We deliver groceries on a housing estate where a single wire is strung between poles. We need a self-propelled ropeway delivery robot that runs along this wire and lowers goods into lockers, with a wheeled display stand to show it indoors.

1. Quantity: 20 sets a year. Aim for at most 9,000 euros a set in parts and labour, and 3,000 euros of tooling for the whole series.
2. Route: 400 m of wire, 5 to 10 mm thick, with slopes up to 10 degrees. Travel at 1.5 m/s or more on the level. Stand still on the steepest slope, laden, without power.
3. Poles: the wire rests on a blade up to 10 mm thick. This goes straight down to 60 mm below the wire's top, then off to one side. Keep that side free down to 140 mm.
4. Goods: our case is 290 x 310 mm and 250 mm high, stands on corners 8 mm high, and weighs 3.5 kg full. It must be left on a flat locker floor with nobody there.
5. Lowering: 14 m, in 40 s or less. Any line or belt that carries the goods must, when new, hold ten times its load.
6. A power failure must never drop the goods while the robot travels. Provide emergency stops.
7. Laden robot: at most 20 kg on the wire.
8. Eight hours' work on a charge, on a 24 V class battery.
9. Outdoor use in light rain. A weather cover for the goods carrier will follow separately; provide points to attach it.
10. Stand, with the robot on it: through an 800 mm doorway, into a lift 1.8 m deep, at most 1.6 m high and 45 kg. Visitors must see at least 250 mm of travel and 100 mm of lowering.

The maker is a small machining and sheet-metal shop with two fitters.

---

**What the wire and the slope ask**

I allow 13.5 kg for the empty robot, 4.2 kg of it the goods carrier. With 3.5 kg of goods, 17 kg hangs on the wire. On 10 degrees that pulls 17 x 9.81 x sin 10 = 29 N along the wire. The hoist lifts carrier and goods, 7.7 kg or 76 N.

**Getting past the poles**

A yoke around both sides of the wire would be stiff and balanced, but it would strike the pole's blade. So everything above the pod, apart from the wheels, stands on one side. Two grooved wheels, 280 mm apart, are open on the other side, and a neck passes beside the wire to the pod. The wheel rims reach 30 mm below the wire's top. The neck comes under the wire only some 170 mm down, so the blade's space stays free.

The travel drives sit behind the wheels. Battery and winch lie 40 and 64 mm to the open side, which partly balances them. The goods hang exactly under the wire.

Two 8 mm aluminium plates form the neck, and the same plates are the winch's cheeks. A separate neck would add a joint that has to carry the whole pod. The full 17 kg at about 70 mm gives 11.7 N m, or about 5 MPa at the lightening holes. The thickness comes from the M4 threads in the plates' edges.

**Grip, drive and brake**

With one driven wheel, that wheel would be the lower one on some slopes. There the hanging mass leaves only 82 - 29 x 450 / 280 = 35 N on it, too little for 29 N of grip. With both driven, the friction needed is 29 / 164 = 0.18 before wind. So each wheel has a 100 W brushless motor and a 6:1 planetary stage. Nylon alone grips too little against wind, so a polyurethane tread is moulded into the groove. Whether the tooling money covers its small mould is not yet known.

Each drive is rated at 1.5 N m. At a rolling radius of 29.3 mm that is 51 N, against 29 N for the whole robot. Each axle runs in two 15 x 32 x 9 bearings. Their housing reaches into the hollow wheel, so the front bearing stands 5.5 mm from the wire's plane.

The brakes are weak on purpose. The mass hangs 450 mm below the wire, so a drag of 167 x 140 / 450 = 52 N would lift a wheel. One brake of 0.2 N m gives 0.2 x 6 / 0.0293 = 41 N: enough for the slope, and too little to tip the robot. With 0.16 N m it would be 33 N, only 4 N more than the slope's pull and too little in wind. When both brake, the lighter wheel slips before it can lift. At its peak of 2.2 N m, though, one drive alone can pull 2.2 / 0.0293 = 75 N, so the controller must keep the sum of both below what lifts a wheel. That limit is still to be set.

**Fourteen metres in one layer**

Several lines would keep the carrier's heading, but each needs its own drum space. I use one braided 1 mm line. On a 30 mm barrel it would need 144 turns, which don't fit between cheeks 80 mm apart, so it would lie in layers and its guide would have to reverse. A 72 mm barrel takes 61 turns for the drop and four that stay on, in a single layer. An M10 x 1 screw, geared 1:1 to the drum, moves the guide sheave one line width a turn.

The load asks 76 N x 36.5 mm = 2.8 N m at the drum, and an estimated 3.2 with losses and starting. The 60 W motor with its 26:1 gearhead gives 3.5, and 7 at its peak for starting. The 0.3 to spare rests on an estimate, so the motor's current and heat must be measured under full load. The coupling bears 12.5, and the brake holds 0.32 x 26 = 8.3 N m.

**Holding the carrier without power**

If the carrier travelled on its line, it would swing, and only the hoist brake would hold it. Instead it hangs by two handles in two hooks, which open in opposite directions. The hook tips stand 24 mm above their seats, and the hoist lifts the handles 36 mm before the hook ring can turn out from under them. A turn of 30 degrees frees them. The ring turns unloaded, so a small gearmotor does.

The ring is printed PA12 with its layers along the hooks. Each hook bears 38 N, which acts 58 mm along the wall and 16 mm across it from the middle of the stem. On the stem's 29 x 7 mm the two bendings add up to about 5 MPa; sintered PA12 breaks at some 45. Its creep in summer heat is to be tested on a loaded ring.

One line lets the carrier turn, so the ring can turn all round and follow the heading that the carrier reports by radio.

**Leaving the case in the locker**

A floor with flaps would need room below it to open. Two 3 mm claws swing level instead, 100 degrees about upright pins, and end up clear of the case. Shut, each crank rests 5 degrees past dead centre, so a push on the claw can't open it.

The carrier lands on four feet. The case's own 8 mm corners then lift it 2 mm off the claws, which pass 3 mm above the floor. Four switches report the landing.

**Shells, sheet and stand at twenty a year**

Injection moulds for five large covers would exceed the tooling budget many times over. The covers are sintered PA12 with 2.2 mm walls, painted. Slotted holes and oversized screw holes take up the prints' scatter.

The carrier is 1.5 mm aluminium sheet, laser-cut and bent, with clinch nuts where the sheet is too thin to tap. Highly loaded plates are laser-cut 6061, then machined in jigs. Shafts, spacers and the axles' bearing housings are turned. Motors, drivers, batteries and sensors are bought.

The stand is sawn slotted profile with bolted brackets: no welding jig, and little weight. The wheels run on the two upper edges of a 20 x 40 mm rail.

**Power and leads**

The pod's pack holds 25.2 V x 9.6 Ah = 242 Wh. Drive leads rise inside the neck. No cable reaches the carrier, which has its own 33 Wh pack, controller and radio. Its 3.6 W lamps would use 29 Wh in eight hours, so the controller lights them only for lowering.

The stop button under the pod opens one relay. This cuts the drives and drops all three brakes. The receiver of a hand-held radio stop, on the chassis plate beside the hoist motor, opens the same relay, and does so too when it loses the signal. The carrier has its own button.

**Order of building, and service**

Axles and gearmotors are tested on the top beam first. The winch is built between the cheeks and set on the chassis plate. Then come battery, drivers and sensors, beam, shells, hook ring and wheels. The carrier is built from its frames outward, with deck, panels and foot rails last. Both packs charge in place; changing the pod's pack means taking its shells off.

**Check against the brief**

- Cost: not costed. Printed covers, bought drives, sawn profile and one small mould serve it. Before release, quotes and shop hours must be added up against the 9,000 and 3,000 euros.
- Speed: met by rating, 3,500 degrees a second at 29.3 mm, or 1.8 m/s.
- Holding on the slope: to be tested. One brake gives 41 N, still below the 52 N that lifts a wheel. That leaves 41 - 29 = 12 N for wind, so runs also need a wind limit, to be found by test.
- Wire: met. The groove's 16 mm root radius takes 5 to 10 mm.
- Pole clearance: met with the robot hanging straight. Only its weight keeps it on the wire, so sway in wind is to be tested. If it jumps off, 17 kg can fall on people, so each wheel needs a sprung keeper under the wire that the blade pushes aside, to be tested at full speed. Its gap to the rims must be less than the thinnest wire's 5 mm, so for the stand's deeper rail it must be set lower.
- Goods: the case fits, with 1 mm of play on each side across the wire. Tolerances of case and bent sheet can use that up, so the buyer must give the case's before the stops' places are fixed. Loading therefore needs a tray that centres the case under the carrier; how it guides the two together is to be worked out. The locker floor must be flat within the 2 mm of free lift. The claws swing out some 83 mm beyond each end panel, so the locker must be 550 mm long inside, along the wire, plus room for the carrier's sway; its size is still to be asked. Leaving the case is to be tested.
- Lowering: met by rating, 14 m at 0.5 m/s in 28 s. The line holds 1.3 kN, 17 times its load.
- Power failure: met by the hooks' shape, and by the claws' cranks, which rest past dead centre. Emergency stops: one on the pod and one on the carrier, but both out of reach while the robot travels. So a hand-held radio stop opens the pod's relay, as does the loss of its signal. Its reach along all 400 m of wire is to be tested. Finding the handles by radio heading is to be tested.
- Mass on the wire: 17 kg estimated, to be weighed.
- Eight hours: 242 Wh / 25 W = 9.7 h. The mean of 25 W is an estimate to be tested, as is the life of the carrier's own pack.
- Rain: the pod is to be tested. The carrier misses this until its cover is fitted, as its claw drives are bare. Two mounts are ready for the cover.
- Stand size: met. It is 704 mm wide and 1,564 mm long with the castors turned outward, and 1,404 mm high.
- Stand mass: 38 kg estimated, and 1.4 kg for the loose board: 39.4 kg, to be weighed.
- Demonstration: met, with 309 mm of travel and 128 mm of lowering to the bare runners. These catch only the edges of the feet and miss the landing switches. So a loose board of 3 mm aluminium composite, 388 x 946 mm, comes with the stand and lies on the runners between their angle brackets. It leaves 125 mm of lowering, and on it an empty carrier shows every movement of a delivery. The case is 250 mm high, so the carrier couldn't rise clear of it: shows must run without the case. The model shows the stand without the board.
- Stability: missed. With the castors turned inward, about 50 N sideways at the rail tips the stand. It needs an attendant. It also needs outriggers, folded out once it is through the door; their reach is to be worked out for a leaning visitor, within the 5.6 kg left.

**What can still fall, roll away or tip**

Keepers, loading tray and outriggers are not yet in the model that follows. The keepers, the drives' limit, the wind limit and the test of the radio stop's reach hold up any run over the estate, the outriggers and the drives' limit any showing to visitors.

design.py (build123d, millimetres) builds the pieces and their assembly, and ends with product, the parts list, where each made piece names the folder of its shop programs. Part 1 of 4:

FILE: design.py
"""Ropeway delivery robot on its display stand. x across the wire, y along it, z up."""
import functools
import math

from build123d import *


SIDES = (-1, 1)
CORNERS = [(i, j) for i in SIDES for j in SIDES]
X, Y, Z = Vector(1, 0, 0), Vector(0, 1, 0), Vector(0, 0, 1)
CLEAR = {2: 2.4, 2.5: 2.9, 3: 3.4, 4: 4.5, 5: 5.5, 6: 6.6}  # clearance holes, ISO 273
PITCH = {2: 0.4, 2.5: 0.45, 3: 0.5, 4: 0.7, 5: 0.8, 6: 1}
SUNK, LEAD_IN = {3: 6.72, 4: 8.96}, 0.8  # heads of countersunk screws, ISO 10642; what a lead-in adds to a bore

# Display stand
RAIL_TOP, RAIL_START, RAIL_LENGTH = 1300, -684, 1500
POST_Y = (-597, 733)
BASE_TOP, BASE_HALF, BASE_RAIL_X = 231, 287, 200
BRACE_HALF, ARM_HALF = 161, 98
CASTOR_X, CASTOR_R, CASTOR_TRAIL, CASTOR_PCD = 235, 72, 45, 92
# Width, height, length and series
PROFILES = {"Rail": (20, 40, RAIL_LENGTH, 20), "Stand arm": (30, 30, 2 * ARM_HALF, 30), "Stand post": (60, 30, RAIL_TOP - 70 - BASE_TOP, 30),
            "Stand foot": (30, 30, 2 * BASE_HALF, 30), "Stand runner": (60, 30, POST_Y[1] - POST_Y[0] - 30, 30)}
BRACKET_T, CORNER_HOLE = 5, 18
CAP_PEG, CAP_RIB = 6, 1.2
ANGLE_HOLES, GUSSET_HOLES, PLATE_HOLES = ([(x, s * 15) for x in row for s in SIDES] for row in ((19,), (55, 87), (-15, 40)))
CHOCK_Y = (-172, 481, 575)

# Robot: heights count from the middle of the pod
POD_HEIGHT = 1018
AXLE_Z, AXLE_Y = 314, 140
WALL, SEAM = 2.2, 0.3
POD_A, POD_B, POD_C, POD_HALF = 180, 69, 403, 207  # half axes of the pod's ellipsoid, and where it is cut off
BELLY_Z, NECK_Z = -29, 151
WINDOW_A, WINDOW_B, WINDOW_T, RIM_T = 149, 53.5, 2, 7.5
WINDOW_LIP, WINDOW_GRIP, WINDOW_SEAT = 1.2, 2, 3.7  # its edge lies in a groove, so the front shell slides off it
# Level sections: z, back x, front x, half length, fullness
POD_ROWS = [(POD_B * math.sin(a), -POD_A * math.cos(a), POD_A * math.cos(a), POD_C * math.cos(a), 2)
            for a in map(math.radians, range(-76, 53, 8))]
NECK_ROWS = [(60, -94, 91, 196, 2), (64, -90, 77, 152, 2), (68, -90, 64, 116, 2), (75, -92, 47, 91, 2), (87, -94, 25, 76, 2),
             (104, -97, 2, 69, 2.05), (127, -102, -15, 65, 2.1), (NECK_Z, -110, -28, 64, 2.15)]
HEAD_ROWS = [NECK_ROWS[-1], (175, -118, -35, 67, 2.15), (197, -126, -38, 77, 2.2), (219, -132, -39, 95, 2.3), (239, -136, -39, 118, 2.5),
             (258, -137, -39, 140, 2.7), (282, -137, -39, 158, 3), (316, -137, -39, 164, 3), (354, -137, -39, 160, 3)]
HEAD_FRONT, DRUM_BACK, HEAD_SPLIT, HEAD_BACK = -35, -76, -80, -142
DRUM_R, CAN_R, SADDLE_Z, SADDLE_R = 72, 51, 309, 156
BUMP_Y, BUMP_Z, BUMP_R, BUMP_BACK = 207, 286, 15, -118
HEAD_SCREWS = [(s * AXLE_Y, AXLE_Z + h * 41.5) for s, h in CORNERS]  # behind the wheels
BACK_SCREWS = [(s * 66, 284) for s in SIDES]
SHELL_LUGS = [(118, -70), (118, 70), (108, -172), (108, 172)]
BELLY_SCREWS = [(i * 84, j * 178) for i, j in CORNERS]
SHELL_CLEAR = 3.8  # for M3 screws that stand 300 to 400 apart in a printed shell
RIDGE_START = (0, 162, 63)  # here the seam leaves the pod's middle and turns toward the neck
RIDGE_PEGS = [(x, s * y, z) for x, y, z in ((0, 180, 55), (-8, 125, 60)) for s in SIDES]
PEG_D, PEG_SLOT = 3.7, (6.2, 4.2)  # the pegs keep the ridge flush; their slots take up the prints' scatter in length
POLE_SENSOR_AT = (-58, 59, 322)
LEAD_PLUG, POLE_PLUG_AT = (6, 16, 5), (16, 276)  # the sensor's short tail is plugged behind the top beam before the head's back shell goes on
ASLANT = Rot(50, 0, 0)  # the long shells lie across the diagonal of the printer's chamber

# Travel drive, along x from the middle of the wheel's groove
WHEEL_R, WHEEL_HALF, WHEEL_RIM, ROOT_R, GROOVE_R = 59, 31, 4, 29, 16
RECESS_R, WEB_FRONT, WEB_BACK, HUB_PCD = 23, 23, 15, 34
TREAD_SEAT, TREAD_HALF, TREAD_PROUD = 26, 11, 0.3  # the polyurethane liner in the groove's root
ROLL_R = AXLE_Z + POD_HEIGHT - RAIL_TOP
BEAM_FRONT, BEAM_BACK, HOUSING_FLANGE = -45, -53, HEAD_FRONT - WALL - 2
AXLE_PORT, FLANGE_R, GASKET_T = 44, 35, 3  # the shell squeezes a foam gasket by a third on each housing's flange
AXLE_BEARINGS, AXLE_THREAD, AXLE_END = (-10, -47), (-54, -48.5), -65
SEAT_RELIEF = 0.2  # under the housing's spigot, so that only its flange bears on the beam
SEAT_DEPTH = BEAM_FRONT - AXLE_BEARINGS[1] + SEAT_RELIEF
# Gearmotors: radius, lengths of gearhead, motor and brake, bolt circle, pilot and ratio
TRAVEL = dict(r=34, gear=26, motor=27, brake=20, pcd=56, pilot=28, ratio=6)
HOIST = dict(r=22, gear=43, motor=27, brake=18, pcd=35, pilot=25, ratio=26)
RING_MOTOR, CLAW_MOTOR, MINI_SHAFT = dict(r=10, length=52, holes_at=7.5, pilot=(7, 0.5)), dict(r=11, length=80, holes_at=8.5, pilot=(12, 2)), 18

# Chassis and winch
FLOOR_TOP, FLOOR_T = -32, 3
FLOOR_UNDER = FLOOR_TOP - FLOOR_T
FRAME_IN, FRAME_T = 40, 8
FRAME_OUT, FRAME_MID = FRAME_IN + FRAME_T, FRAME_IN + FRAME_T / 2
FRAME_FEET, BEAM_BOLTS, BEAM_DOWEL = (-52, -10, 84), (266, 287), 276.5
WINCH_X, WINCH_Z, BARREL_R, BARREL_HALF, DRUM_FLANGE, DRUM_WEB, DRUM_HOLES = 64, 11, 36, 36, 2.5, 7, 42
DRUM_SEAT, DRUM_SEAT_END = 5.005, 45  # radius of the bearing seats, 10 m5
LINE_D, DROP, LIFT = 1, 14000, 36
LINE_Z = WINCH_Z + BARREL_R + LINE_D / 2
ANCHOR_Y, ANCHOR_HOLE, ANCHOR_R = -34, 2, 27
WINCH_TEETH, GEAR_Y, GEAR_FACE, GEAR_LENGTH, SET_SCREW_Z = 52, 53, 6, 14, 10
SCREW_Z = WINCH_Z + 20
SCREW_X = WINCH_X - math.sqrt(WINCH_TEETH ** 2 - (SCREW_Z - WINCH_Z) ** 2)
WIND_FLANGE, END_FLOAT = 1.1, 0.2  # the line holds the lead screw against its near bearing; the far journal slides
SCREW_ENDS = (WIND_FLANGE - FRAME_IN, FRAME_IN - WIND_FLANGE - END_FLOAT)
FRAME_SEATS = [((WINCH_X, WINCH_Z), 21.99), ((SCREW_X, SCREW_Z), 12.99)]  # for the flanged bearings, 22 M7 and 13 M7
SLIDER_X, SLIDER_Y, SLIDER_HALF, FORK_HALF = (7, 23), 31, 7.5, 6.25
SHEAVE_R, SHEAVE_RIM, SHEAVE_HALF, PIN_HALF = 12, 14, 2.5, 3.25
FORK_ROOT, FORK_TIP = SHEAVE_R - SHEAVE_RIM - 0.5, SHEAVE_R + 5.5
# From the slider's sheave the line runs along the drum to a return sheave, back to a third, and straight down through the spindle
BAR_SHEAVES = [(-72, LINE_Z - SHEAVE_R), (-SHEAVE_R, LINE_Z - 3 * SHEAVE_R)]
LINE_GUARDS = [Vector(p) + X.rotate(Axis.Z, turn) * (SHEAVE_RIM + 2.4) for p, turn in zip(BAR_SHEAVES, (180, 45))]
SHEAVE_BAR_X, SHEAVE_BAR_Z = -PIN_HALF - FRAME_T / 2, (2, 18)
GUIDES, ROLLER_AT, ROLLER_CORE, ROLLER_D = [(SCREW_X, 18), (SCREW_X, 61)], (102, 38), 11, 22
TIES, SPIGOT_D, SPIGOT = [*GUIDES, ROLLER_AT, (-40, 95), (-76, 200)], 6, 7
FRAME_PORT_AT, FRAME_PORT = (-30, 4), 24
HOIST_FACE, PILLAR_PCD = -97, 56
COUPLING_Y, COUPLING_SCREWS, SHAFT_START, COUPLING_KEY = -85, (5.5, 29.5), -65, -57
HUB_TEETH, PINION_TEETH, HUB_TOP, HUB_UNDER, HUB_BOLT_PCD, SPINDLE_PCD = 64, 24, -38, -60, 49, 17
RING_BEARINGS = (-57, -50)
PINION_X = -(HUB_TEETH + PINION_TEETH) / 2
BATTERY_AT, BATTERY = (40, 121), (134, 72, 60)
CRADLE_GAP, CRADLE_WALL, BATTERY_PAD = 3.5, 2, (40, 12, 5)  # foam takes up the pack's tolerance of 1
CRADLE_SCREWS = [(i * 24, j * 47) for i, j in CORNERS]
BOARD_T, BOARD_CORNER, BOARD_HOLE, STANDOFF = 1.6, 3, 3.2, 8
MAIN_AT, MAIN_BOARD, FUSE_AT = (-39, -103), (132, 96), (41, 2.4)
MAIN_SOCKETS = {"battery": (57, 6), "near drive": (-48, 36), "far drive": (-35, 36), "hoist drive": (-22, 36), "bus": (-56, 4), "modem": (-56, -8),
                "pole": (-56, -20), "ring motor": (50, -20), "slack": (55, -28), "index": (55, -35), "radio stop": (58, -8),
                "far range": (-42, -40), "stop": (-20, -40), "near range": (8, -40), "top limit": (32, -40)}
DRIVERS_AT, MODEM_AT, RECEIVER_AT, MODULE_EAR = [(-68, 70), (-68, 106), (-68, 142)], (-98, 0), (116, -118), 27
STOP_AT, SWITCH_AT, LIMIT_AT, JACK_AT = (-40, 178), (-44, -170), (22, -166), (40, 180)
INDEX_AT = (-12, -21)  # the index sensor finds a hole in the ring's hub
WELLS = [(STOP_AT, 34), (SWITCH_AT, 44), (LIMIT_AT, 23), (JACK_AT, 23)]
RANGE_Y, RANGE_SCREW, SWITCH_SCREW = 192, 12, 4.75
SLACK_AT, SLACK_ARM = (17.5, 11), 23  # y and z on the sheave bar: midway between sheave and spindle its roller pushes a slack line 8 aside
SLACK_SCREWS = [(SLACK_AT[0], SLACK_AT[1] + s * SWITCH_SCREW) for s in SIDES]

# Hook ring
RING_R, RING_T, RING_RIM, RING_TOP, HOOK_SEAT, HOOK_TURN = 118, 7, -86, -47, -213, 30
HOOK = [(-71, RING_RIM, 18), (-71, -172, 110), (-34, -234, 42), (17, -234, 30), (33, -192, 6.5), (19.5, -187, 6.5),
        (10, HOOK_SEAT, 4), (-18, HOOK_SEAT, 17), (-46, -164, 90), (-46, RING_RIM, 26)]

# Carrier: heights count from the top of its deck
CARRIER_HEIGHT = 692
SHEET, CLINCH = 1.5, 4.2  # the last is the hole for an M3 clinch nut or standoff
SETBACK = 2 * SHEET
BOX_X, BOX_Y, BOX_DEPTH, PANEL_FLANGE = 181, 191, 326, 25
INNER_X, INNER_Y, INNER_DEPTH, INNER_FLANGE = BOX_X - SHEET, 164, 304, 22
DECK_X, DECK_Y = 176, 184
PANEL_WINDOWS = [(s * 82, -86 - 88 * k, 134, 72, 16) for s in SIDES for k in range(3)]
CORNER_Y, CORNER_SCREWS, MOUNT_Z, MOUNT_TAPS = 174, (-34, -283), -156, (29, 47)
TAB_HALF, TAB_SCREW_X, DECK_SCREW_X = 82, 72, 112
FOOT_SCREW_X, FOOT_SCREW_Z = 158, -318
FOOT_RAIL_TOP, FOOT_X, GROUND_Z = -INNER_DEPTH - 1, 169.5, -333  # the carrier lands on four feet, so that its claws swing clear of the ground
BACK_X, BACK_RIVET_X, BACK_RIVETS = -177, -163, (-60, -166, -250)
SKIRT_RIVET_Y, EDGE_Z = 145, -10.5
LID_X, LID_Y, LID_TOP, LID_T, PANE_T = 169, 160, 45, 1.5, 1
LID_SLOPE, LID_BEND = [(125, -10), (76, 33), (18, LID_TOP)], 14
COLLAR_T, COLLAR_GRIP = 1.5, 0.6
LID_SCREWS = [(i * 163, j * y) for i, j in CORNERS for y in (70, 110)]
HANDLE_Y, HANDLE_BAR, HANDLE_END, POST_TOP, POST_FLATS = 87, 12, 178, 122, 17
HANDLE_Z = HOOK_SEAT + POD_HEIGHT - CARRIER_HEIGHT + HANDLE_BAR / 2
EYE_Z, SWIVEL_Z, BEAD_Z, BEAD_HEIGHT = 21, 160.5, 183, 13
LIFT_BAR, LIFT_BAR_SCREWS = (16, 270, 8), (-122, -44, 44, 122)
CROSS_X, CROSS_TOP, CROSS_FOOT, CROSS_HALF = 168, -144, -198, 158
CROSS_SCREWS, CROSS_SCREW_Z, PAD_X, PAD_SCREW_X, PAD_SCREW_Y = (95, 126), -189, 146, 158, 41
ARM_SCREWS, CASE_STOP_RIVETS = ([(x, z) for z in (-122, -212)] for x in (122, -135))
PACK_X, PACK, STRAP_Y, STRAP_REACH = 52, (44, 176, 21), 72, 33
STRAP_SCREWS = [(PACK_X + i * STRAP_REACH, j * STRAP_Y) for i, j in CORNERS]
CARRIER_AT, CARRIER_BOARD = (-50, 0), (56, 110)
CARRIER_SOCKETS = {"battery": (19, 18), "lamps": (19, -18), "near motor": (2, -48), "far motor": (2, 48), "near landing": (-14, -38), "far landing": (-14, 38),
                   "stop": (20, 41)}
DECK_PORT, CORNER_PORT, MOTOR_PORT_X, SMALL_PORT, LARGE_PORT = (-62, 122), (157, 153), -138, 12, 22  # grommets for the leads
CORNER_PLUG = (148, 174)
HATCH_Z, CARRIER_SWITCH_X, CARRIER_JACK_X = -25, 6, -17  # both are reached through the near panel's small window
CARRIER_STOP_Z = -48  # the stop button on the back frame
CLAW_SWING = 100  # each claw turns about an upright pin, level with the ground, until it is clear of the bay and out under its end panel
CLAW_X, CLAW_Y, CLAW_TIP, CLAW_TOP, CLAW_T, CLAW_SCREW = 52, 177.5, 96, -BOX_DEPTH - 1, 3, 3.8
CLAW_HOLES = [(x, y) for x in (32, 58) for y in (110, 128)]
CLAW_PIN, CLAW_BUSH, LEVER_UNDER, LEVER_TOP = 14, 16, -305, -297
CRANK_R, CRANK_RIM, CRANK_T, CRANK_LENGTH, CRANK_SET_SCREW, JOURNAL = 5.5, 8, 7, 32, 26, 10
LINK_T, SHOULDER = 2, 2.5
LINK_Z, CRANK_FACE = LEVER_TOP + SHOULDER / 2, LEVER_TOP + SHOULDER
LEVER_ARM = CRANK_R / math.tan(math.radians(CLAW_SWING / 2))
LEVER_X, LEVER_Y = CLAW_X + CRANK_R, CLAW_Y - LEVER_ARM
LINK_LENGTH = math.dist((CRANK_R, CLAW_Y), (LEVER_X, LEVER_Y))
CRANK_STOP = (-10, CRANK_FACE + CRANK_T / 2)  # shut, the crank stands 5 degrees past dead centre with its stop screw on this pin
# Bearing blocks: x and z of the middle, height, the face they stand on, and bore
CRANK_BLOCK = dict(x=0, z=-271.5, height=25, seat=INNER_Y + SHEET, bore=CLAW_MOTOR["pilot"][0])
CLAW_BLOCK = dict(x=CLAW_X, z=-316, height=20, seat=INNER_Y, bore=CLAW_BUSH)
BLOCK_WIDTH, BLOCK_SCREWS, BLOCK_DOWELS = 35, [(s * 13, -5) for s in SIDES], [(s * 13, 5) for s in SIDES]
BLOCK_FIXINGS = [[(bearing["x"] + x, bearing["z"] + z) for bearing in (CRANK_BLOCK, CLAW_BLOCK) for x, z in row] for row in (BLOCK_SCREWS, BLOCK_DOWELS)]
DOWEL_FIT, DOWEL_SLOT, DOWEL_SLOT_R = 3.03, 4, 1.25  # in the spine each block's first dowel has a round hole, its second a slot
CLAW_MOTOR_Z = CRANK_BLOCK["z"] + CRANK_BLOCK["height"] / 2
LANDING_X, LANDING_Z, SILL_Z = 128, -299, -294  # the landing switches' levers stand 6 below the feet
SPINE_T, SPINE_SCREWS = 5, [(0, -55), (0, -150), (-100, SILL_Z), (100, SILL_Z)]


# ---- Features that many pieces share

def facing(origin, way, across=None):
    """The plane at origin whose z points along way."""
    return Plane(origin=origin, z_dir=way, x_dir=across or (Y if abs(Vector(way).X) > 0.9 else X))


def outline(points, plane=Plane.XY, radius=0):
    """A closed sketch through points; a third number is that corner's radius or, if negative, its chamfer."""
    with BuildSketch(plane) as sketch:
        with BuildLine():
            Polyline(*[p[:2] for p in points], close=True)
        make_face()
        for p in points:
            if r := p[2] if len(p) > 2 else radius:
                (fillet if r > 0 else chamfer)(sketch.vertices().sort_by_distance((*p[:2], 0))[0], abs(r))
    return sketch.sketch


def turned(points):
    """Revolves a half section of (radius, z) about z."""
    revolve(outline(points, Plane.XZ), Axis.Z)


def block(xs, ys, zs, mode=Mode.ADD):
    with Locations([(sum(xs) / 2, sum(ys) / 2, sum(zs) / 2)]):
        Box(*(abs(b - a) for a, b in (xs, ys, zs)), mode=mode)


def rods(starts, way, diameter, length, mode=Mode.ADD):
    with Locations([facing(p, way).location for p in starts]):
        Cylinder(diameter / 2, length, align=(Align.CENTER, Align.CENTER, Align.MIN), mode=mode)


def holes(starts, way, diameter, depth):
    rods(starts, way, diameter, depth, Mode.SUBTRACT)


def countersinks(starts, way, diameter):
    """90 degree cones of that diameter at the face: lead-ins, and seats for screw heads."""
    with Locations([facing(p, way).location for p in starts]):
        Cone(diameter / 2, 0, diameter / 2, align=(Align.CENTER, Align.CENTER, Align.MIN), mode=Mode.SUBTRACT)


def windows(plane, shapes, depth):
    """Cuts rounded rectangles (u, v, width, height, radius) to both sides of a plane."""
    with BuildSketch(plane) as sketch:
        for u, v, width, height, radius in shapes:
            with Locations((u, v)):
                if 2 * radius < height:
                    RectangleRounded(width, height, radius)
                else:
                    SlotOverall(width, height)
    extrude(sketch.sketch, amount=depth, both=True, mode=Mode.SUBTRACT)


def circle_of(pcd, count, z=0, start=45):
    return [(pcd / 2 * math.cos(a), pcd / 2 * math.sin(a), z) for a in (math.radians(start + 360 * k / count) for k in range(count))]


def board_holes(size, at=(0, 0)):
    return [(at[0] + i * (size[0] / 2 - 5), at[1] + j * (size[1] / 2 - 5)) for i, j in CORNERS]


def sleeve(bore, outside, length, edge=0.3):
    with BuildPart() as ring:
        turned([(bore / 2, 0), (outside / 2, 0), (outside / 2, length), (bore / 2, length)])
        if edge:
            chamfer(ring.edges().filter_by(GeomType.CIRCLE), edge)
    return ring.part


def fold(a, b, base, way, length=0, thick=SHEET):
    """A right-angle bend, its radius one thickness, along the outside corner a to b, from the flat that lies toward base, with a flange of that length along way."""
    a, b, setback = Vector(a), Vector(b), 2 * thick
    plane = Plane(origin=a, x_dir=base, z_dir=base.cross(way))
    with BuildSketch(plane) as section:
        with Locations((setback, setback)):
            Circle(setback)
            Circle(thick, mode=Mode.SUBTRACT)
        Rectangle(setback, setback, align=Align.MIN, mode=Mode.INTERSECT)
        if length:
            with Locations((0, setback)):
                Rectangle(thick, length - setback, align=Align.MIN)
    extrude(section.sketch, amount=(b - a).length, dir=(b - a).normalized())


def spur_teeth(teeth, z, backlash=0.1):
    """Involute outline of module 1 and 20 degrees, with a tooth on +x."""
    pitch_r, pressure = teeth / 2, math.radians(20)
    base_r, root_r, tip_r = pitch_r * math.cos(pressure), pitch_r - 1.25, pitch_r + 1

    def flank(r, side, tooth):
        roll = math.acos(min(base_r / r, 1))
        half = (math.pi / 2 - backlash) / teeth + math.tan(pressure) - pressure - math.tan(roll) + roll
        angle = 2 * math.pi * tooth / teeth + side * half
        return r * math.cos(angle), r * math.sin(angle)

    start_r, edges = max(base_r, root_r), []
    for k in range(teeth):
        for side in SIDES:
            edges.append(Edge.make_three_point_arc(*(flank(r, side, k) for r in (start_r, pitch_r, tip_r))))
            if start_r > root_r:
                edges.append(Edge.make_line(flank(root_r, side, k), flank(start_r, side, k)))
        edges += [Edge.make_line(flank(tip_r, -1, k), flank(tip_r, 1, k)), Edge.make_line(flank(root_r, 1, k), flank(root_r, -1, k + 1))]
    return Pos(0, 0, z) * Face(Wire(edges))


# ---- Skin

def oval(z, back, front, half, fullness):
    """A level superellipse: fullness 2 is an ellipse."""
    def bulge(v):
        return math.copysign(abs(v) ** (2 / fullness), v)
    turns = [math.pi * (1 + (k + 0.5) / 12) for k in range(24)]
    points = [((back + front) / 2 + (front - back) / 2 * bulge(math.cos(t)), half * bulge(math.sin(t)), z) for t in turns]
    return Wire([Edge.make_spline([Vector(p) for p in points], periodic=True, parameters=list(range(25)))])


def even(rows, count):
    """Rows at even steps on a smooth curve through the given ones: a loft through uneven sections bulges."""
    steps = [sum(math.hypot(b[0] - a[0], b[i] - a[i]) for i in (1, 2, 3, 3)) / 4 for a, b in zip(rows, rows[1:])]
    rates = [[(v - u) / h for u, v in zip(a, b)] for a, b, h in zip(rows, rows[1:], steps)]
    slopes = [rates[0], *([(p * h + q * g) / (g + h) for p, q in zip(a, b)] for a, b, g, h in zip(rates, rates[1:], steps, steps[1:])), rates[-1]]
    laid = []
    for i in range(count):
        s, k = i * sum(steps) / (count - 1), 0
        while k < len(steps) - 1 and s > steps[k]:
            s, k = s - steps[k], k + 1
        t, h = s / steps[k], steps[k]
        laid.append([(1 + 2 * t) * (1 - t) ** 2 * a + t * (1 - t) ** 2 * h * p + t * t * (3 - 2 * t) * b + t * t * (t - 1) * h * q
                     for a, b, p, q in zip(rows[k], rows[k + 1], slopes[k], slopes[k + 1])])
    return laid


def inset(rows, wall):
    """The rows of the surface that lies one wall further in."""
    moved = []
    for k, row in enumerate(rows):
        below, above = rows[max(k - 1, 0)], rows[min(k + 1, len(rows) - 1)]
        leans = [math.atan2(out * (above[i] - below[i]), above[0] - below[0]) for i, out in ((1, -1), (2, 1), (3, 1))]
        rise = wall * math.sin(leans[2]) if 0 < k < len(rows) - 1 or abs(leans[2]) > 1 else 0
        steps = [(wall - rise * math.sin(lean)) / math.cos(lean) for lean in leans]
        moved.append((row[0] + rise, row[1] + steps[0], row[2] - steps[1], row[3] - steps[2], row[4]))
    return moved


@functools.cache
def pod_body(wall=0):
    with BuildPart() as body:
        add(Solid.make_loft([oval(*row) for row in even(inset(POD_ROWS + NECK_ROWS, wall), 60)]))
        half, top = (POD_HALF - RIM_T, NECK_Z - 3) if wall else (POD_HALF, NECK_Z - SEAM)
        block((-200, 200), (-half, half), (-100, top), Mode.INTERSECT)
    return body.part


@functools.cache
def pod_skin():
    """Pod and lower neck as one wall, with the window rebates and the openings for frames and hook ring."""
    _, back, front, half, _ = NECK_ROWS[-1]
    with BuildPart() as room:
        add(pod_body(WALL))
        for side in SIDES:
            for x, y in SHELL_LUGS:
                block((side * (x - 7), side * 200), (y - 7, y + 7), (BELLY_Z, BELLY_Z + 7), Mode.SUBTRACT)
        holes([(x, y, FLOOR_UNDER) for x, y in BELLY_SCREWS], -Z, 12, 40)
        for at, diameter in WELLS:
            holes([(*at, FLOOR_UNDER - SEAM)], -Z, diameter + 2 * WALL, 40)
        for x, y, z in RIDGE_PEGS:
            block((x - 9, x + 9), (y - 5, y + 5), (z - 4.5, z + 20), Mode.SUBTRACT)
    with BuildPart() as skin:
        add(pod_body())
        add(room.part, mode=Mode.SUBTRACT)
        for side in SIDES:
            for grow, start, end in ((0, 0, WINDOW_SEAT), (WINDOW_GRIP + 0.6, WINDOW_LIP, WINDOW_SEAT), (-7, 0, RIM_T + 0.5)):
                with BuildSketch(facing((0, side * (POD_HALF - start), 0), -side * Y)):
                    Ellipse(WINDOW_A + grow, WINDOW_B + grow)
                extrude(amount=end - start, mode=Mode.SUBTRACT)
        with BuildSketch(Plane.XY.offset(NECK_Z)):
            with Locations(((back + front) / 2, 0)):
                Ellipse((front - back) / 2 - 5, half - 4.5)
        extrude(amount=-4, mode=Mode.SUBTRACT)
        holes([(0, 0, RING_TOP + 5)], -Z, 2 * RING_R + 3, 40)
    return skin.part


def pod_side(side):
    """All on one side of the seam along the ridge of pod and neck. The cut slants at 45 degrees, so that it leaves blunt edges on the level crown and on the upright neck."""
    slant, gap = facing((0, 0, 0), Y + Z), side * SEAM / 2
    crest = [RIDGE_START, *[((back + front) / 2, half, z) for z, back, front, half, _ in NECK_ROWS[2:]]]
    start, *ridge = [(p[0] + gap, Vector(p).dot(slant.y_dir)) for p in crest]
    with BuildPart() as kept:
        with BuildSketch(slant):
            with BuildLine():
                Spline(*ridge)
                Polyline(ridge[-1], (ridge[-1][0], -200), (side * 200, -200), (side * 200, 200), (gap, 200), start, ridge[0])
            make_face()
        extrude(amount=300, both=True)
        block((-200, 200), (0, POD_HALF + 5), (BELLY_Z + SEAM, NECK_Z + 5), Mode.INTERSECT)
        mirror(about=Plane.XZ)
    return kept.part


def pod_shell(side):
    with BuildPart() as shell:
        add(pod_skin())
        add(pod_side(side), mode=Mode.INTERSECT)
        lugs = [(side * x, y, FLOOR_TOP) for x, y in SHELL_LUGS]
        rods(lugs, Z, 10, 5)
        holes(lugs, Z, 4, 7.5)  # for M3 heat-set inserts
        if side > 0:
            rods([(x + 2, y, z) for x, y, z in RIDGE_PEGS], -X, PEG_D, 7)
        else:
            for x, y, z in RIDGE_PEGS:
                windows(Plane.YZ.offset(x), [(y, z, *PEG_SLOT, PEG_SLOT[1] / 2)], 10)
    return shell.part


def aslant(shell):
    """The shell as it lies in the printer."""
    with BuildPart() as laid:
        add(shell.solid().transform_shape(Plane(ASLANT).reverse_transform))
    return laid.part


def make_front_shell():
    return aslant(pod_shell(1))


def make_back_shell():
    return aslant(pod_shell(-1))


def make_belly_cover():
    with BuildPart() as belly:
        add(pod_skin())
        block((-200, 200), (-220, 220), (-100, BELLY_Z - SEAM / 2), Mode.INTERSECT)
        holes([(x, y, FLOOR_UNDER) for x, y in BELLY_SCREWS], -Z, SHELL_CLEAR, 3)
        holes([(x, y, FLOOR_UNDER - 3) for x, y in BELLY_SCREWS], -Z, 7, 40)
        for at, diameter in WELLS:
            holes([(*at, FLOOR_UNDER)], -Z, diameter, 40)
    return aslant(belly.part)


def make_window():
    with BuildPart() as window:
        with BuildSketch():
            Ellipse(WINDOW_A + WINDOW_GRIP, WINDOW_B + WINDOW_GRIP)
        extrude(amount=WINDOW_T)
    return window.part


def nacelle(wall):
    """The drum behind a wheel and the can over its motor, about z."""
    with BuildPart() as body:
        turned([(0, HEAD_FRONT - wall), (DRUM_R - wall, HEAD_FRONT - wall, 8 - wall), (DRUM_R - wall, DRUM_BACK + wall, 5 - wall),
                (CAN_R - wall, DRUM_BACK + wall, 3 + wall), (CAN_R - wall, HEAD_BACK + wall, 8 - wall), (0, HEAD_BACK + wall)])
    return body.part


def bump(wall):
    """The round-nosed fairing at the outer side of each drum, about z."""
    with BuildPart() as body:
        turned([(0, HEAD_FRONT - 1 - wall), (BUMP_R - wall, HEAD_FRONT - 1 - wall, 12 - wall), (BUMP_R - wall, BUMP_BACK + wall, 8 - wall), (0, BUMP_BACK + wall)])
    return body.part


def cheek(wall):
    """The flat that rises from the fairing along the can."""
    with BuildPart() as body:
        Box(46 - 2 * wall, 44 - 2 * wall, 44 - 2 * wall)
        fillet(body.edges(), 6 - wall)
    return body.part


@functools.cache
def head_body(wall=0):
    _, back, front, _, _ = HEAD_ROWS[-1]
    with BuildPart() as body:
        add(Solid.make_loft([oval(*row) for row in even(inset(HEAD_ROWS, wall), 24)]))
        with BuildSketch(Plane.XZ):  # the saddle between the drums
            with Locations(((back + front) / 2, SADDLE_Z - 20)):
                Rectangle(130, SADDLE_R + 20, align=(Align.CENTER, Align.MIN))
                Ellipse(52 - wall, 20 - wall, mode=Mode.SUBTRACT)
        revolve(axis=Axis((0, 0, SADDLE_Z + SADDLE_R), X), mode=Mode.SUBTRACT)
        for side in SIDES:
            add(facing((0, side * AXLE_Y, AXLE_Z), X, Z).location * nacelle(wall))
            add(facing((0, side * BUMP_Y, BUMP_Z), X, -side * Y).location * bump(wall))
            add(Pos(-91, side * (BUMP_Y - 25), BUMP_Z + 14) * cheek(wall))
        if wall:
            block((-200, 0), (-100, 100), (NECK_Z - 5, NECK_Z + 3), Mode.SUBTRACT)
    return body.part


@functools.cache
def head_skin():
    with BuildPart() as room:
        add(head_body(WALL))
        holes([(BEAM_FRONT, y, z) for y, z in HEAD_SCREWS], X, 11, 12)
        holes([(BEAM_BACK, y, z) for y, z in BACK_SCREWS], -X, 12, 100)
    with BuildPart() as skin:
        add(head_body())
        add(room.part, mode=Mode.SUBTRACT)
        _, back, front, half, _ = HEAD_ROWS[0]
        with BuildSketch(Plane.XY.offset(NECK_Z)):
            with Locations(((back + front) / 2, 0)):
                Ellipse((front - back) / 2 - 5, half - 4.5)
        extrude(amount=4, mode=Mode.SUBTRACT)
    return skin.part


def head_side(side):
    """Keeps what lies on one side of the seam, which carries on from the neck's and ends behind the drums."""
    _, back, front, _, _ = HEAD_ROWS[0]
    gap, far = SEAM / 2 * (side < 0), HEAD_SPLIT + side * 100
    seam = [((back + front) / 2 + 1.5 - gap, NECK_Z - 5), (HEAD_SPLIT - gap, NECK_Z + 36, 100), (HEAD_SPLIT - gap, 400)]
    extrude(outline([*seam, (far, 400), (far, NECK_Z - 5)], Plane.XZ), amount=240, both=True, mode=Mode.INTERSECT)


def make_head_front_shell():
    with BuildPart() as shell:
        add(head_skin())
        head_side(1)
        holes([(BEAM_BACK + 1, y, z) for y, z in BACK_SCREWS], -X, 13, 30)
        rods([(HEAD_FRONT, s * AXLE_Y, AXLE_Z) for s in SIDES], X, AXLE_PORT + 4, 2.5)  # drip collars behind the wheels
        holes([(HEAD_FRONT - WALL, s * AXLE_Y, AXLE_Z) for s in SIDES], X, AXLE_PORT, 5)
        holes([(HEAD_FRONT, y, z) for y, z in HEAD_SCREWS], -X, SHELL_CLEAR, 10)
        holes([(HEAD_FRONT, y, z) for y, z in HEAD_SCREWS], -X, 6.5, 6)
        holes([POLE_SENSOR_AT], -Z, 8.3, 18)
    return aslant(shell.part)


def make_head_back_shell():
    with BuildPart() as shell:
        add(head_skin())
        head_side(-1)
        rods([(BEAM_BACK, y, z) for y, z in BACK_SCREWS], -X, 11, 30)
        holes([(BEAM_BACK, y, z) for y, z in BACK_SCREWS], -X, CLEAR[3], 4)
        holes([(BEAM_BACK - 4, y, z) for y, z in BACK_SCREWS], -X, 7.5, 100)
    return aslant(shell.part)


def make_hook_ring():
    """A ring with two hooks that open opposite ways, like a bayonet."""
    with BuildPart() as hook:
        extrude(outline([*HOOK, (130, RING_RIM), (130, RING_TOP), (-130, RING_TOP), (-130, RING_RIM)], Plane.XZ), amount=RING_R + 5, dir=-Y)
    with BuildPart() as ring:
        with PolarLocations(0, 2):
            add(hook.part)
        revolve(outline([(RING_R - RING_T, -250), (RING_R, -250), (RING_R, 0), (RING_R - RING_T, 0)], Plane.XZ), Axis.Z, mode=Mode.INTERSECT)
        walls = ring.faces().filter_by(GeomType.CYLINDER).sort_by(SortBy.AREA)[-2:]
        fillet([e for wall in walls for e in wall.edges() if e.bounding_box().max.Z < RING_RIM + 1], 2)
        holes([(0, 0, RING_TOP)], -Z, 2 * RING_R - 5, 12)
        # The ceiling rises to the hub. Its spigot reaches up to the bearings' outer rings, and keeps the hub down when a handle meets a hook from below
        spigot = RING_BEARINGS[0] - 0.25
        turned([(16, spigot), (18.3, spigot, -0.5), (18.3, HUB_UNDER), (34, HUB_UNDER), (RING_R - 4, RING_RIM + 12),
                (RING_R - 4, RING_RIM + 9), (34, HUB_UNDER - 4), (16, HUB_UNDER - 4)])
        holes(circle_of(HUB_BOLT_PCD, 4, HUB_UNDER), -Z, CLEAR[4], 4)
        holes(circle_of(2 * (RING_R - RING_T) - 5, 4, HUB_UNDER), -Z, 4, 20)  # drains
    return ring.part


# ---- Display stand: slotted aluminium profiles, screwed together with slot nuts

def slotted_section(width, height, module):
    slot = module * 0.28
    with BuildSketch() as section:
        RectangleRounded(width, height, 1)
        for along, across, turn in ((width, height, 0), (height, width, 90)):
            with PolarLocations(across / 2, 2, start_angle=90 - turn):
                with GridLocations(0, module, 1, round(along / module)):
                    Rectangle(module * 0.56, slot, mode=Mode.SUBTRACT)
                    with Locations((-module * 0.19, 0)):
                        Rectangle(module * 0.18, module * 0.4, mode=Mode.SUBTRACT)
        with GridLocations(module, module, round(width / module), round(height / module)):
            Circle(module * 0.11, mode=Mode.SUBTRACT)
        if module > 20:
            with GridLocations(width - 8.5, height - 8.5, 2, 2):
                Rectangle(5.5, 5.5, mode=Mode.SUBTRACT)
        if width != height:
            Rectangle(*(module * (0.45 if side > module else 0.85) for side in (width, height)), mode=Mode.SUBTRACT)
    return section.sketch


def profile(width, height, length, module):
    with BuildPart() as bar:
        extrude(slotted_section(width, height, module), amount=length)
    return bar.part


def make_stand_brace():
    with BuildPart() as brace:
        extrude(slotted_section(30, 30, 30), amount=BRACE_HALF + 20, both=True)
        for side in SIDES:
            end, inward = Vector(0, 0, side * BRACE_HALF), Vector(1, 0, -side).normalized()
            split(bisect_by=facing(end, inward, Y))
            holes([end - inward], inward, CLEAR[6], 10)
            holes([end + inward * BRACKET_T], inward, 12, 30)
    return brace.part


def end_cap(width, height):
    """Its pegs go into the profile's core holes. A second peg is a flat rib, which only keeps the cap from turning"""
    pegs = range((width - height) // 2, height // 2, width)
    with BuildPart() as cap:
        with BuildSketch():
            RectangleRounded(width, height, 2)
        extrude(amount=3)
        rods([(0, y, 0) for y in pegs], -Z, 0.22 * width, CAP_PEG)
        for y in pegs[1:]:
            for side in SIDES:
                block((-width / 4, width / 4), (y + side * CAP_RIB / 2, y + side * width / 4), (-CAP_PEG, 0), Mode.SUBTRACT)
    return cap.part


def slot_nut(module, d):
    """Lies along x under the profile's face, z = 0."""
    with BuildPart() as nut:
        block((-5, 5), (-0.19 * module, 0.19 * module), (-0.25 * module, -0.1 * module))
        block((-5, 5), (-0.135 * module, 0.135 * module), (-0.1 * module, -0.5))
        holes([(0, 0, 0)], -Z, d, module)
    return nut.part


def make_corner_bracket():
    with BuildPart() as bracket:
        extrude(outline([(0, 0), (29, 0), (29, 3), (3, 29), (0, 29)], Plane.XZ), amount=9.5, both=True)
        block((BRACKET_T, 30), (-7, 7), (BRACKET_T, 30), Mode.SUBTRACT)
        holes([(CORNER_HOLE, 0, 0)], Z, CLEAR[6], BRACKET_T)
        windows(Plane((0, 0, 0), Z, X), [(CORNER_HOLE - 4, 0, 8 + CLEAR[6], CLEAR[6], 4)], BRACKET_T)
    return bracket.part


def make_angle_bracket():
    with BuildPart() as bracket:
        extrude(outline([(0, 0), (30, 0), (30, BRACKET_T), (BRACKET_T, BRACKET_T), (BRACKET_T, 30), (0, 30)], Plane.XZ), amount=25, both=True)
        holes([(x, y, 0) for x, y in ANGLE_HOLES], Z, CLEAR[6], BRACKET_T)
        holes([(0, y, z) for z, y in ANGLE_HOLES], X, CLEAR[6], BRACKET_T)
    return bracket.part


def make_post_gusset():
    with BuildPart() as gusset:
        extrude(outline([(0, 0), (100, 0), (100, BRACKET_T), (42, BRACKET_T), (BRACKET_T, 42), (BRACKET_T, 100), (0, 100)], Plane.XZ), amount=29, both=True)
        extrude(outline([(BRACKET_T, BRACKET_T), (36, BRACKET_T), (BRACKET_T, 36)], Plane.XZ, 2), amount=29, both=True, mode=Mode.SUBTRACT)
        holes([(x, y, 0) for x, y in GUSSET_HOLES], Z, CLEAR[6], BRACKET_T)
        holes([(0, y, z) for z, y in GUSSET_HOLES], X, CLEAR[6], BRACKET_T)
    return gusset.part


def make_joint_plate():
    with BuildPart() as plate:
        extrude(outline([(-28, -30), (55, -30), (55, 30), (-28, 30)], radius=3), amount=BRACKET_T, dir=Z)
        holes(PLATE_HOLES, Z, CLEAR[6], BRACKET_T)
    return plate.part


def make_castor_fork():
    top = BASE_TOP - 30
    with BuildPart() as fork:
        block((-42, 42), (-42, 42), (top - BRACKET_T, top))
        holes(circle_of(CASTOR_PCD, 4, top), -Z, CLEAR[6], BRACKET_T)
        turned([(35, top - BRACKET_T), (38, top - BRACKET_T), (38, top - 27, 2), (0, top - 27), (0, top - 25), (35, top - 25)])
        extrude(outline([(-30, top - 27), (42, top - 27), (CASTOR_TRAIL + 17, CASTOR_R - 15, 12), (CASTOR_TRAIL - 15, CASTOR_R - 15, 12), (-30, top - 75)], Plane.XZ), amount=27, both=True)
        block((-40, 80), (-24, 24), (0, top - 30), Mode.SUBTRACT)
        rods([(CASTOR_TRAIL, -35, CASTOR_R)], Y, 14, 70)
        rods([(-25, 0, top - 31)], Vector(-3, 0, -1), 8, 60)  # the brake pedal
        block((-106, -78), (-16, 16), (top - 57, top - 45))
    return fork.part


def make_castor_hub():
    with BuildPart() as hub:
        turned([(7, -23.5), (11, -23.5), (11, -1.5), (46, -1.5), (48.5, -20), (50, -20), (50, 20), (48.5, 20), (46, 1.5), (11, 1.5), (11, 23.5), (7, 23.5)])
        rods(circle_of(62, 4, -7), Z, 11, 14)
    return hub.part


def make_castor_tyre():
    with BuildPart() as tyre:
        turned([(50, -22), (CASTOR_R, -22, 12), (CASTOR_R, 22, 12), (50, 22)])
        with Locations([(0, 0, s * 17) for s in SIDES]), PolarLocations(CASTOR_R, 28, start_angle=6):
            Box(14, 4, 18, mode=Mode.SUBTRACT)
    return tyre.part


# ---- Travel drives

def make_wheel():
    """The groove takes the route's wire at its root, and the stand's rail on two edges."""
    centre_r, lip = ROOT_R + GROOVE_R, WHEEL_HALF - WHEEL_RIM
    flank = math.atan2(lip, WHEEL_R - centre_r) - math.asin(GROOVE_R / math.hypot(lip, WHEEL_R - centre_r))
    with BuildPart() as wheel:
        turned([(10, WEB_BACK, -0.5), (22, WEB_BACK), (22, -WHEEL_HALF, -1), (WHEEL_R, -WHEEL_HALF, -1), (WHEEL_R, WHEEL_HALF, -1),
                (RECESS_R, WHEEL_HALF, -0.5), (RECESS_R, WEB_FRONT), (10, WEB_FRONT)])
        groove = [(centre_r - GROOVE_R / math.sin(flank), 0, GROOVE_R), *[(WHEEL_R + 1, s * (lip + math.tan(flank))) for s in SIDES]]
        revolve(outline(groove, Plane.XZ), Axis.Z, mode=Mode.SUBTRACT)
        add(Pos(0, 0, -TREAD_HALF) * sleeve(2 * TREAD_SEAT, 2 * WHEEL_R, 2 * TREAD_HALF, 0), mode=Mode.SUBTRACT)
        holes(circle_of(HUB_PCD, 8, WEB_FRONT), -Z, CLEAR[4], WEB_FRONT - WEB_BACK)
    return wheel.part


def make_tread():
    """Moulded into the wheel's groove, to which it bonds. Climbing the wire's sag of 10 degrees against wind takes a friction of 0.32, which nylon doesn't give"""
    with BuildPart() as tread:
        turned([(TREAD_SEAT, -TREAD_HALF), (40, -TREAD_HALF), (40, TREAD_HALF), (TREAD_SEAT, TREAD_HALF)])
        Torus(ROOT_R + TREAD_PROUD + GROOVE_R, GROOVE_R, mode=Mode.SUBTRACT)
    return tread.part


def make_axle():
    """Bearing seats 15 k5, an M12 x 1 locknut thread, and a flat that enters the gearhead"""
    shoulder, seat_end = AXLE_BEARINGS[0] + 9, AXLE_BEARINGS[1] + 0.5
    with BuildPart() as axle:
        turned([(0, WEB_FRONT - 1), (9.97, WEB_FRONT - 1, -0.8), (9.97, WEB_BACK), (21, WEB_BACK, -0.8), (21, WEB_BACK - 8, -0.5), (10, WEB_BACK - 8),
                (10, shoulder, -0.8), (7.503, shoulder), (7.503, seat_end, -0.5), (5.3, seat_end), (5.3, AXLE_THREAD[1]), (6, AXLE_THREAD[1]),
                (6, AXLE_THREAD[0], -0.5), (4.99, AXLE_THREAD[0]), (4.99, AXLE_END, -0.5), (0, AXLE_END)])
        block((4, 6), (-6, 6), (AXLE_END, AXLE_THREAD[0] - 0.5), Mode.SUBTRACT)
        holes(circle_of(HUB_PCD, 8, WEB_BACK), -Z, 4, 8)
        holes([(0, 0, WEB_FRONT - 1)], -Z, 8, 10)
    return axle.part


def make_bearing_housing():
    """Its nose reaches into the wheel, so that the front bearing stands over the wire"""
    shoulder, end = AXLE_BEARINGS[0] + 9, AXLE_BEARINGS[1]
    with BuildPart() as housing:
        turned([(14, 5, -0.5), (20, 5, -0.5), (20, HOUSING_FLANGE, 1), (FLANGE_R, HOUSING_FLANGE, -0.5), (FLANGE_R, BEAM_FRONT, -0.5), (19.98, BEAM_FRONT),
                (19.98, end, -0.5), (15.995, end, -0.5), (15.995, shoulder), (14, shoulder)])  # 32 M7
        holes(circle_of(TRAVEL["pcd"], 4, HOUSING_FLANGE), -Z, CLEAR[4], 6)
        countersinks(circle_of(TRAVEL["pcd"], 4, HOUSING_FLANGE), -Z, SUNK[4])
    return housing.part


def make_head_gasket():
    return sleeve(AXLE_PORT, 2 * FLANGE_R, GASKET_T, 0)


def make_inner_spacer():
    return sleeve(15.1, 19.5, AXLE_BEARINGS[0] - AXLE_BEARINGS[1] - 9)


def make_outer_spacer():
    return sleeve(28, 31.9, AXLE_BEARINGS[0] - AXLE_BEARINGS[1] - 9)


def make_top_beam():
    """Lies flat: x along the wire, y up, z toward the wheels"""
    thick = BEAM_FRONT - BEAM_BACK
    with BuildPart() as beam:
        with BuildSketch():
            half = [(56, 259, 20), (AXLE_Y, AXLE_Z - 12), (AXLE_Y, AXLE_Z + 18), (48, 294, 30)]
            add(outline([*half, *[(-p[0], *p[1:]) for p in half[::-1]]]))
            with Locations([(s * AXLE_Y, AXLE_Z) for s in SIDES]):
                Circle(35)
                SlotCenterToCenter(2 * (HEAD_SCREWS[1][1] - AXLE_Z), 12, rotation=90)
            fillet([v for v in vertices() if abs(math.hypot(abs(v.X) - AXLE_Y, v.Y - AXLE_Z) - 35) < 0.01 and abs(v.X) < AXLE_Y + 30], 5)
        extrude(amount=-thick)
        for side in SIDES:
            axle = Vector(side * AXLE_Y, AXLE_Z)
            holes([axle], -Z, 40, SEAT_DEPTH)
            holes([axle], -Z, TRAVEL["pilot"], thick)
            holes([axle + p for p in circle_of(TRAVEL["pcd"], 4)], -Z, CLEAR[4], thick)
            holes([(side * FRAME_MID, z, 0) for z in BEAM_BOLTS], -Z, CLEAR[4], thick)
            holes([(side * FRAME_MID, z, 0) for z in BEAM_BOLTS], -Z, 8, 4)
            holes([(side * FRAME_MID, BEAM_DOWEL, 0)], -Z, 4.02, thick)
        holes([(y, z, 0) for y, z in HEAD_SCREWS + BACK_SCREWS], -Z, 3, thick)
    return beam.part


# ---- Chassis and winch

def pillar_places():
    return [(WINCH_X + x, WINCH_Z + z) for x, z, _ in circle_of(PILLAR_PCD, 3, start=90)]


def make_side_frame():
    """Winch cheek and neck rib in one. The slider's sheave runs into its jaw, and the sheave bar lies in its notch. Lies flat: y up."""
    jaw_x, jaw_half, notch_half, seat = SHEAVE_R + SHEAVE_RIM + 1.5, FORK_HALF + 0.75, FRAME_T / 2 + 0.15, SHEAVE_BAR_Z[0]
    jaw = [(46, 46, 6), (34, 68, 8), (9, 68, 6), (9, LINE_Z + jaw_half, 4), (jaw_x, LINE_Z + jaw_half, 2), (jaw_x, LINE_Z - jaw_half, 2), (5, LINE_Z - jaw_half, 6), (5, 14, 3)]
    notch = [(SHEAVE_BAR_X + notch_half, 14, 2), (SHEAVE_BAR_X + notch_half, seat), (SHEAVE_BAR_X - notch_half, seat), (SHEAVE_BAR_X - notch_half, 18, 6)]
    with BuildPart() as frame:
        extrude(outline([(-62, FLOOR_TOP), (96, FLOOR_TOP), (96, 10, 20), (109, 32, 8), (109, 46, 8), *jaw, *notch, (-22, 30, 20), (-24, 100, 40), (-54, 150, 40), (-59, 200, 60),
                         (BEAM_BACK, 250, 60), (BEAM_BACK, 294), (-76, 294, 8), (-93, 200, 80), (-86, 150, 60), (-57, 95, 40)]), amount=FRAME_T / 2, both=True)
        under = -FRAME_T / 2
        for at, diameter in FRAME_SEATS:
            holes([(*at, under)], Z, diameter, FRAME_T)
            for side in SIDES:
                countersinks([(*at, side * under)], side * Z, diameter + LEAD_IN)
        holes([(*p, under) for p in TIES + pillar_places()], Z, SPIGOT_D, FRAME_T)
        holes([(*p, under) for p in ((-40, 42), (-40, 68), (-54, 122), (-69, 150), (-73, 176), (-72, 226), (40, 22), (86, 24), (62, -16))], Z, 16, FRAME_T)
        holes([(*FRAME_PORT_AT, under), (18, -9, under)], Z, FRAME_PORT, FRAME_T)
        holes([(x, FLOOR_TOP, 0) for x in FRAME_FEET], Y, 4, 11)
        holes([(SHEAVE_BAR_X, seat, 0)], -Y, 4, 11)
        holes([(BEAM_BACK, z, 0) for z in BEAM_BOLTS], -X, 4, 11)
        holes([(BEAM_BACK, BEAM_DOWEL, 0)], -X, 3.98, 11)
    return frame.part


def spigot_rod(diameter, length):
    """Its ends enter reamed holes, and so line up the plates that it spaces."""
    spigot = SPIGOT_D / 2 - 0.015
    end = [(diameter / 2, length / 2, -0.3), (spigot, length / 2), (spigot, length / 2 + SPIGOT, -0.4), (0, length / 2 + SPIGOT)]
    with BuildPart() as rod:
        turned([*end, *[(p[0], -p[1], *p[2:]) for p in end[::-1]]])
        for side in SIDES:
            holes([(0, 0, side * (length / 2 + SPIGOT))], -side * Z, 4, 12)
    return rod.part


def make_tie_rod():
    """Spaces the frames; two guide the slider, and one bears the pinch roller."""
    return spigot_rod(8, 2 * FRAME_IN)


def make_motor_pillar():
    return spigot_rod(10, -HOIST_FACE - FRAME_T - FRAME_OUT)

def make_roller_core():
    """Its foam sleeve keeps the turns on the drum while the line is slack."""
    return sleeve(8.1, ROLLER_CORE, 2 * (FRAME_IN - END_FLOAT), 0)


def floor_taps():
    modules = [(x + s * MODULE_EAR, y) for x, y in DRIVERS_AT for s in SIDES] + [(x, y + s * MODULE_EAR) for x, y in (MODEM_AT, RECEIVER_AT) for s in SIDES]
    return modules + [(BATTERY_AT[0] + x, BATTERY_AT[1] + y) for x, y in CRADLE_SCREWS]


def make_chassis_plate():
    with BuildPart() as floor:
        side = [(114, -199, 10), (126, -130, 60), (126, 130, 60), (114, 199, 10)]
        extrude(outline([*side, *[(-x, -y, r) for x, y, r in side]]), amount=FLOOR_T, dir=Z)
        windows(Plane.XY, [(*MAIN_AT, 104, 84, 10), (*BATTERY_AT, 108, 50, 10), (72, -134, 70, 56, 10), (68, 0, 84, 60, 10), (*DRIVERS_AT[1], 38, 100, 10),
                           (-95, 0, 42, 38, 10), (70, -75, 70, 34, 8)], FLOOR_T)
        for diameter, places in (
                (CLEAR[4], [(x, s * FRAME_MID) for x in FRAME_FEET for s in SIDES]),
                (CLEAR[3], [(s * x, y) for x, y in SHELL_LUGS for s in SIDES] + [(i * RANGE_SCREW, j * RANGE_Y) for i, j in CORNERS] + circle_of(SPINDLE_PCD, 3, start=30)),
                (3, floor_taps() + BELLY_SCREWS), (8, [INDEX_AT]),
                (CLINCH, board_holes(MAIN_BOARD, MAIN_AT)), (10, [(0, 0)]), (RING_MOTOR["pilot"][0], [(PINION_X, 0)]), (CLEAR[2.5], [(PINION_X, s * RING_MOTOR["holes_at"]) for s in SIDES]),
                (22.3, [STOP_AT]), (12.3, [SWITCH_AT, LIMIT_AT, JACK_AT])):
            holes(places, Z, diameter, FLOOR_T)
    return floor.part


def make_motor_plate():
    """Stands on three pillars round the near drum bearing, so that gearhead and drum are in line."""
    corner = 9
    with BuildPart() as plate:
        extrude(outline([p[:2] for p in circle_of(PILLAR_PCD + 4 * corner, 3, start=90)], radius=corner), amount=FRAME_T, dir=Z)
        holes([(0, 0, 0)], Z, HOIST["pilot"], FRAME_T)
        countersinks([(0, 0, FRAME_T)], -Z, HOIST["pilot"] + LEAD_IN)
        holes(circle_of(HOIST["pcd"], 4), Z, CLEAR[4], FRAME_T)
        holes(circle_of(PILLAR_PCD, 3, start=90), Z, SPIGOT_D, FRAME_T)
    return plate.part


def make_drum():
    """One layer of line: from the anchor hole four turns that stay on, then 61 for the drop."""
    half = BARREL_HALF + DRUM_FLANGE
    end = [(BARREL_R, BARREL_HALF), (BARREL_R + 4, BARREL_HALF), (BARREL_R + 4, half, -0.5), (BARREL_R - 2.5, half, -0.5), (BARREL_R - 2.5, DRUM_WEB, 1), (5.01, DRUM_WEB)]
    with BuildPart() as drum:
        turned([*end, *[(p[0], -p[1], *p[2:]) for p in end[::-1]]])
        holes(circle_of(DRUM_HOLES, 6, DRUM_WEB, 30), -Z, 16, 2 * DRUM_WEB)
        keyway(-DRUM_WEB, DRUM_WEB)
        holes([(BARREL_R + 1, 0, ANCHOR_Y)], -X, ANCHOR_HOLE, 5)
        countersinks([(BARREL_R, 0, ANCHOR_Y)], -X, ANCHOR_HOLE + LEAD_IN)
        holes([(ANCHOR_R, 0, -DRUM_WEB)], Z, 3, 8)  # a shoulder screw goes in here through the line's eye, which is spliced tight on its shoulder and can't pass its head
    return drum.part


def keyway(start, end):
    """For a 3 x 3 key on a 10 shaft, DIN 6885."""
    block((0, 6.4), (-1.5, 1.5), (start, end), Mode.SUBTRACT)


def gear_flat():
    block((2.5, 4), (-4, 4), (GEAR_Y + GEAR_FACE, GEAR_Y + GEAR_LENGTH), Mode.SUBTRACT)


def make_drum_shaft():
    collar, end, seat = 1.5 - FRAME_IN, GEAR_Y + GEAR_LENGTH, DRUM_SEAT
    with BuildPart() as shaft:
        turned([(0, SHAFT_START), (4.99, SHAFT_START, -0.5), (4.99, -FRAME_OUT - 1), (seat, -FRAME_OUT), (seat, collar), (6.5, collar), (6.5, -DRUM_WEB), (seat, -DRUM_WEB),
                (seat, DRUM_SEAT_END), (4.99, DRUM_SEAT_END + 1), (4.99, GEAR_Y, -0.5), (2.99, GEAR_Y), (2.99, end, -0.4), (0, end)])
        windows(Plane((5, 0, 0), Z, X), [(z, 0, 12, 3, 1.5) for z in (0, COUPLING_KEY)], 1.8)
        gear_flat()
    return shaft.part


def make_drum_spacer():
    return sleeve(10.1, 13, FRAME_IN - 1.5 - DRUM_WEB - 0.1)


def make_lead_screw():
    """M10 x 1, so that the slider moves by the line's width for each turn of the drum."""
    (near, far), end, seat, journal = SCREW_ENDS, GEAR_Y + GEAR_LENGTH, 3.002, 2.995  # 6 k5 and 6 g6
    with BuildPart() as screw:
        turned([(0, -FRAME_OUT), (seat, -FRAME_OUT, -0.4), (seat, near), (5, near, -1), (5, far, -1), (journal, far), (journal, end, -0.4), (0, end)])
        gear_flat()
    return screw.part


def hubbed_gear(teeth, bore, hub):
    with BuildPart() as gear:
        extrude(spur_teeth(teeth, 0), amount=GEAR_FACE, dir=Z)
        turned([(0, GEAR_FACE), (hub / 2, GEAR_FACE), (hub / 2, GEAR_LENGTH, -0.5), (0, GEAR_LENGTH)])
        holes([(0, 0, 0)], Z, bore, GEAR_LENGTH)
        holes([(0, 0, SET_SCREW_Z)], X, 3, hub / 2)
    return gear.part


def make_winch_gear():
    return hubbed_gear(WINCH_TEETH, 6, 18)


def make_slider():
    """Nut of the level wind. The line pulls between its two guide rods, which spare the thread. Lies as the side frame does."""
    with BuildPart() as slider:
        block(SLIDER_X, (GUIDES[0][1] - 7, GUIDES[1][1] + 7), (-SLIDER_HALF, SLIDER_HALF))
        block(SLIDER_X, (LINE_Z - FORK_HALF, LINE_Z + FORK_HALF), (0, FORK_TIP))
        block(SLIDER_X, (LINE_Z - PIN_HALF - 0.05, LINE_Z + PIN_HALF + 0.05), (FORK_ROOT, FORK_TIP), Mode.SUBTRACT)
        holes([(SHEAVE_R, LINE_Z - FORK_HALF, SHEAVE_R)], Y, 3.95, 2 * FORK_HALF)
        holes([(SCREW_X, SCREW_Z, -SLIDER_HALF)], Z, 10, 2 * SLIDER_HALF)
        holes([(*p, -SLIDER_HALF) for p in GUIDES], Z, 8.1, 2 * SLIDER_HALF)
    return slider.part


def make_sheave_bar():
    """Bears two sheaves, their guard pins and the slack switch. The line draws its heel against the near frame. Lies flat: x along the wire, y up."""
    seat, top = SHEAVE_BAR_Z
    with BuildPart() as bar:
        extrude(outline([(FRAME_OUT, seat), (FRAME_OUT, top), (30, top, 6), (4, 28, 6), (-8, 28, 6), (-24, top, 6), (-52, top, 4), (-64, 43, 7), (-94, 43, 5), (-94, 29, 5),
                         (-62, seat - 5, 5), (-FRAME_OUT, seat - 5, 1), (-FRAME_OUT, seat)]), amount=FRAME_T, dir=-Z)
        holes(BAR_SHEAVES, -Z, 4, FRAME_T)
        holes(LINE_GUARDS, -Z, 3.98, FRAME_T)
        holes(SLACK_SCREWS, -Z, 2, 5)
        holes([(s * FRAME_MID, top, -FRAME_T / 2) for s in SIDES], -Y, CLEAR[4], top - seat)
    return bar.part


def make_sheave_pin():
    """Hollow, 6 k5. Pressed through a sheave's bearing, it stands proud at both ends and keeps the sheave off its neighbours."""
    return sleeve(4.05, 6.004, 2 * PIN_HALF, 0.2)


def make_sheave():
    """24 line diameters across, with a round groove; the bore is 13 M7."""
    root, bore, radius, flank = SHEAVE_R - LINE_D / 2, 6.495, 1, math.radians(20)
    apex = root + radius - radius / math.sin(flank)
    with BuildPart() as sheave:
        turned([(bore, -SHEAVE_HALF), (SHEAVE_RIM, -SHEAVE_HALF, -0.3), (SHEAVE_RIM, SHEAVE_HALF, -0.3), (bore, SHEAVE_HALF, -0.3)])
        groove = [(apex, 0, radius), *[(SHEAVE_RIM + 1, s * (SHEAVE_RIM + 1 - apex) * math.tan(flank)) for s in SIDES]]
        revolve(outline(groove, Plane.XZ), Axis.Z, mode=Mode.SUBTRACT)
    return sheave.part


def make_spindle():
    """The hook ring turns round it, and the line runs through it."""
    with BuildPart() as spindle:
        turned([(3, HUB_UNDER), (14.25, HUB_UNDER, -0.5), (14.25, RING_BEARINGS[0]), (12.5, RING_BEARINGS[0]), (12.5, FLOOR_UNDER, -0.5),
                (4.98, FLOOR_UNDER), (4.98, FLOOR_TOP, -0.4), (3, FLOOR_TOP)])
        holes(circle_of(SPINDLE_PCD, 3, FLOOR_UNDER, 30), -Z, 3, 9)
    return spindle.part


def make_spindle_spacer():
    return sleeve(25.1, 28.5, FLOOR_UNDER - RING_BEARINGS[1] - 7)
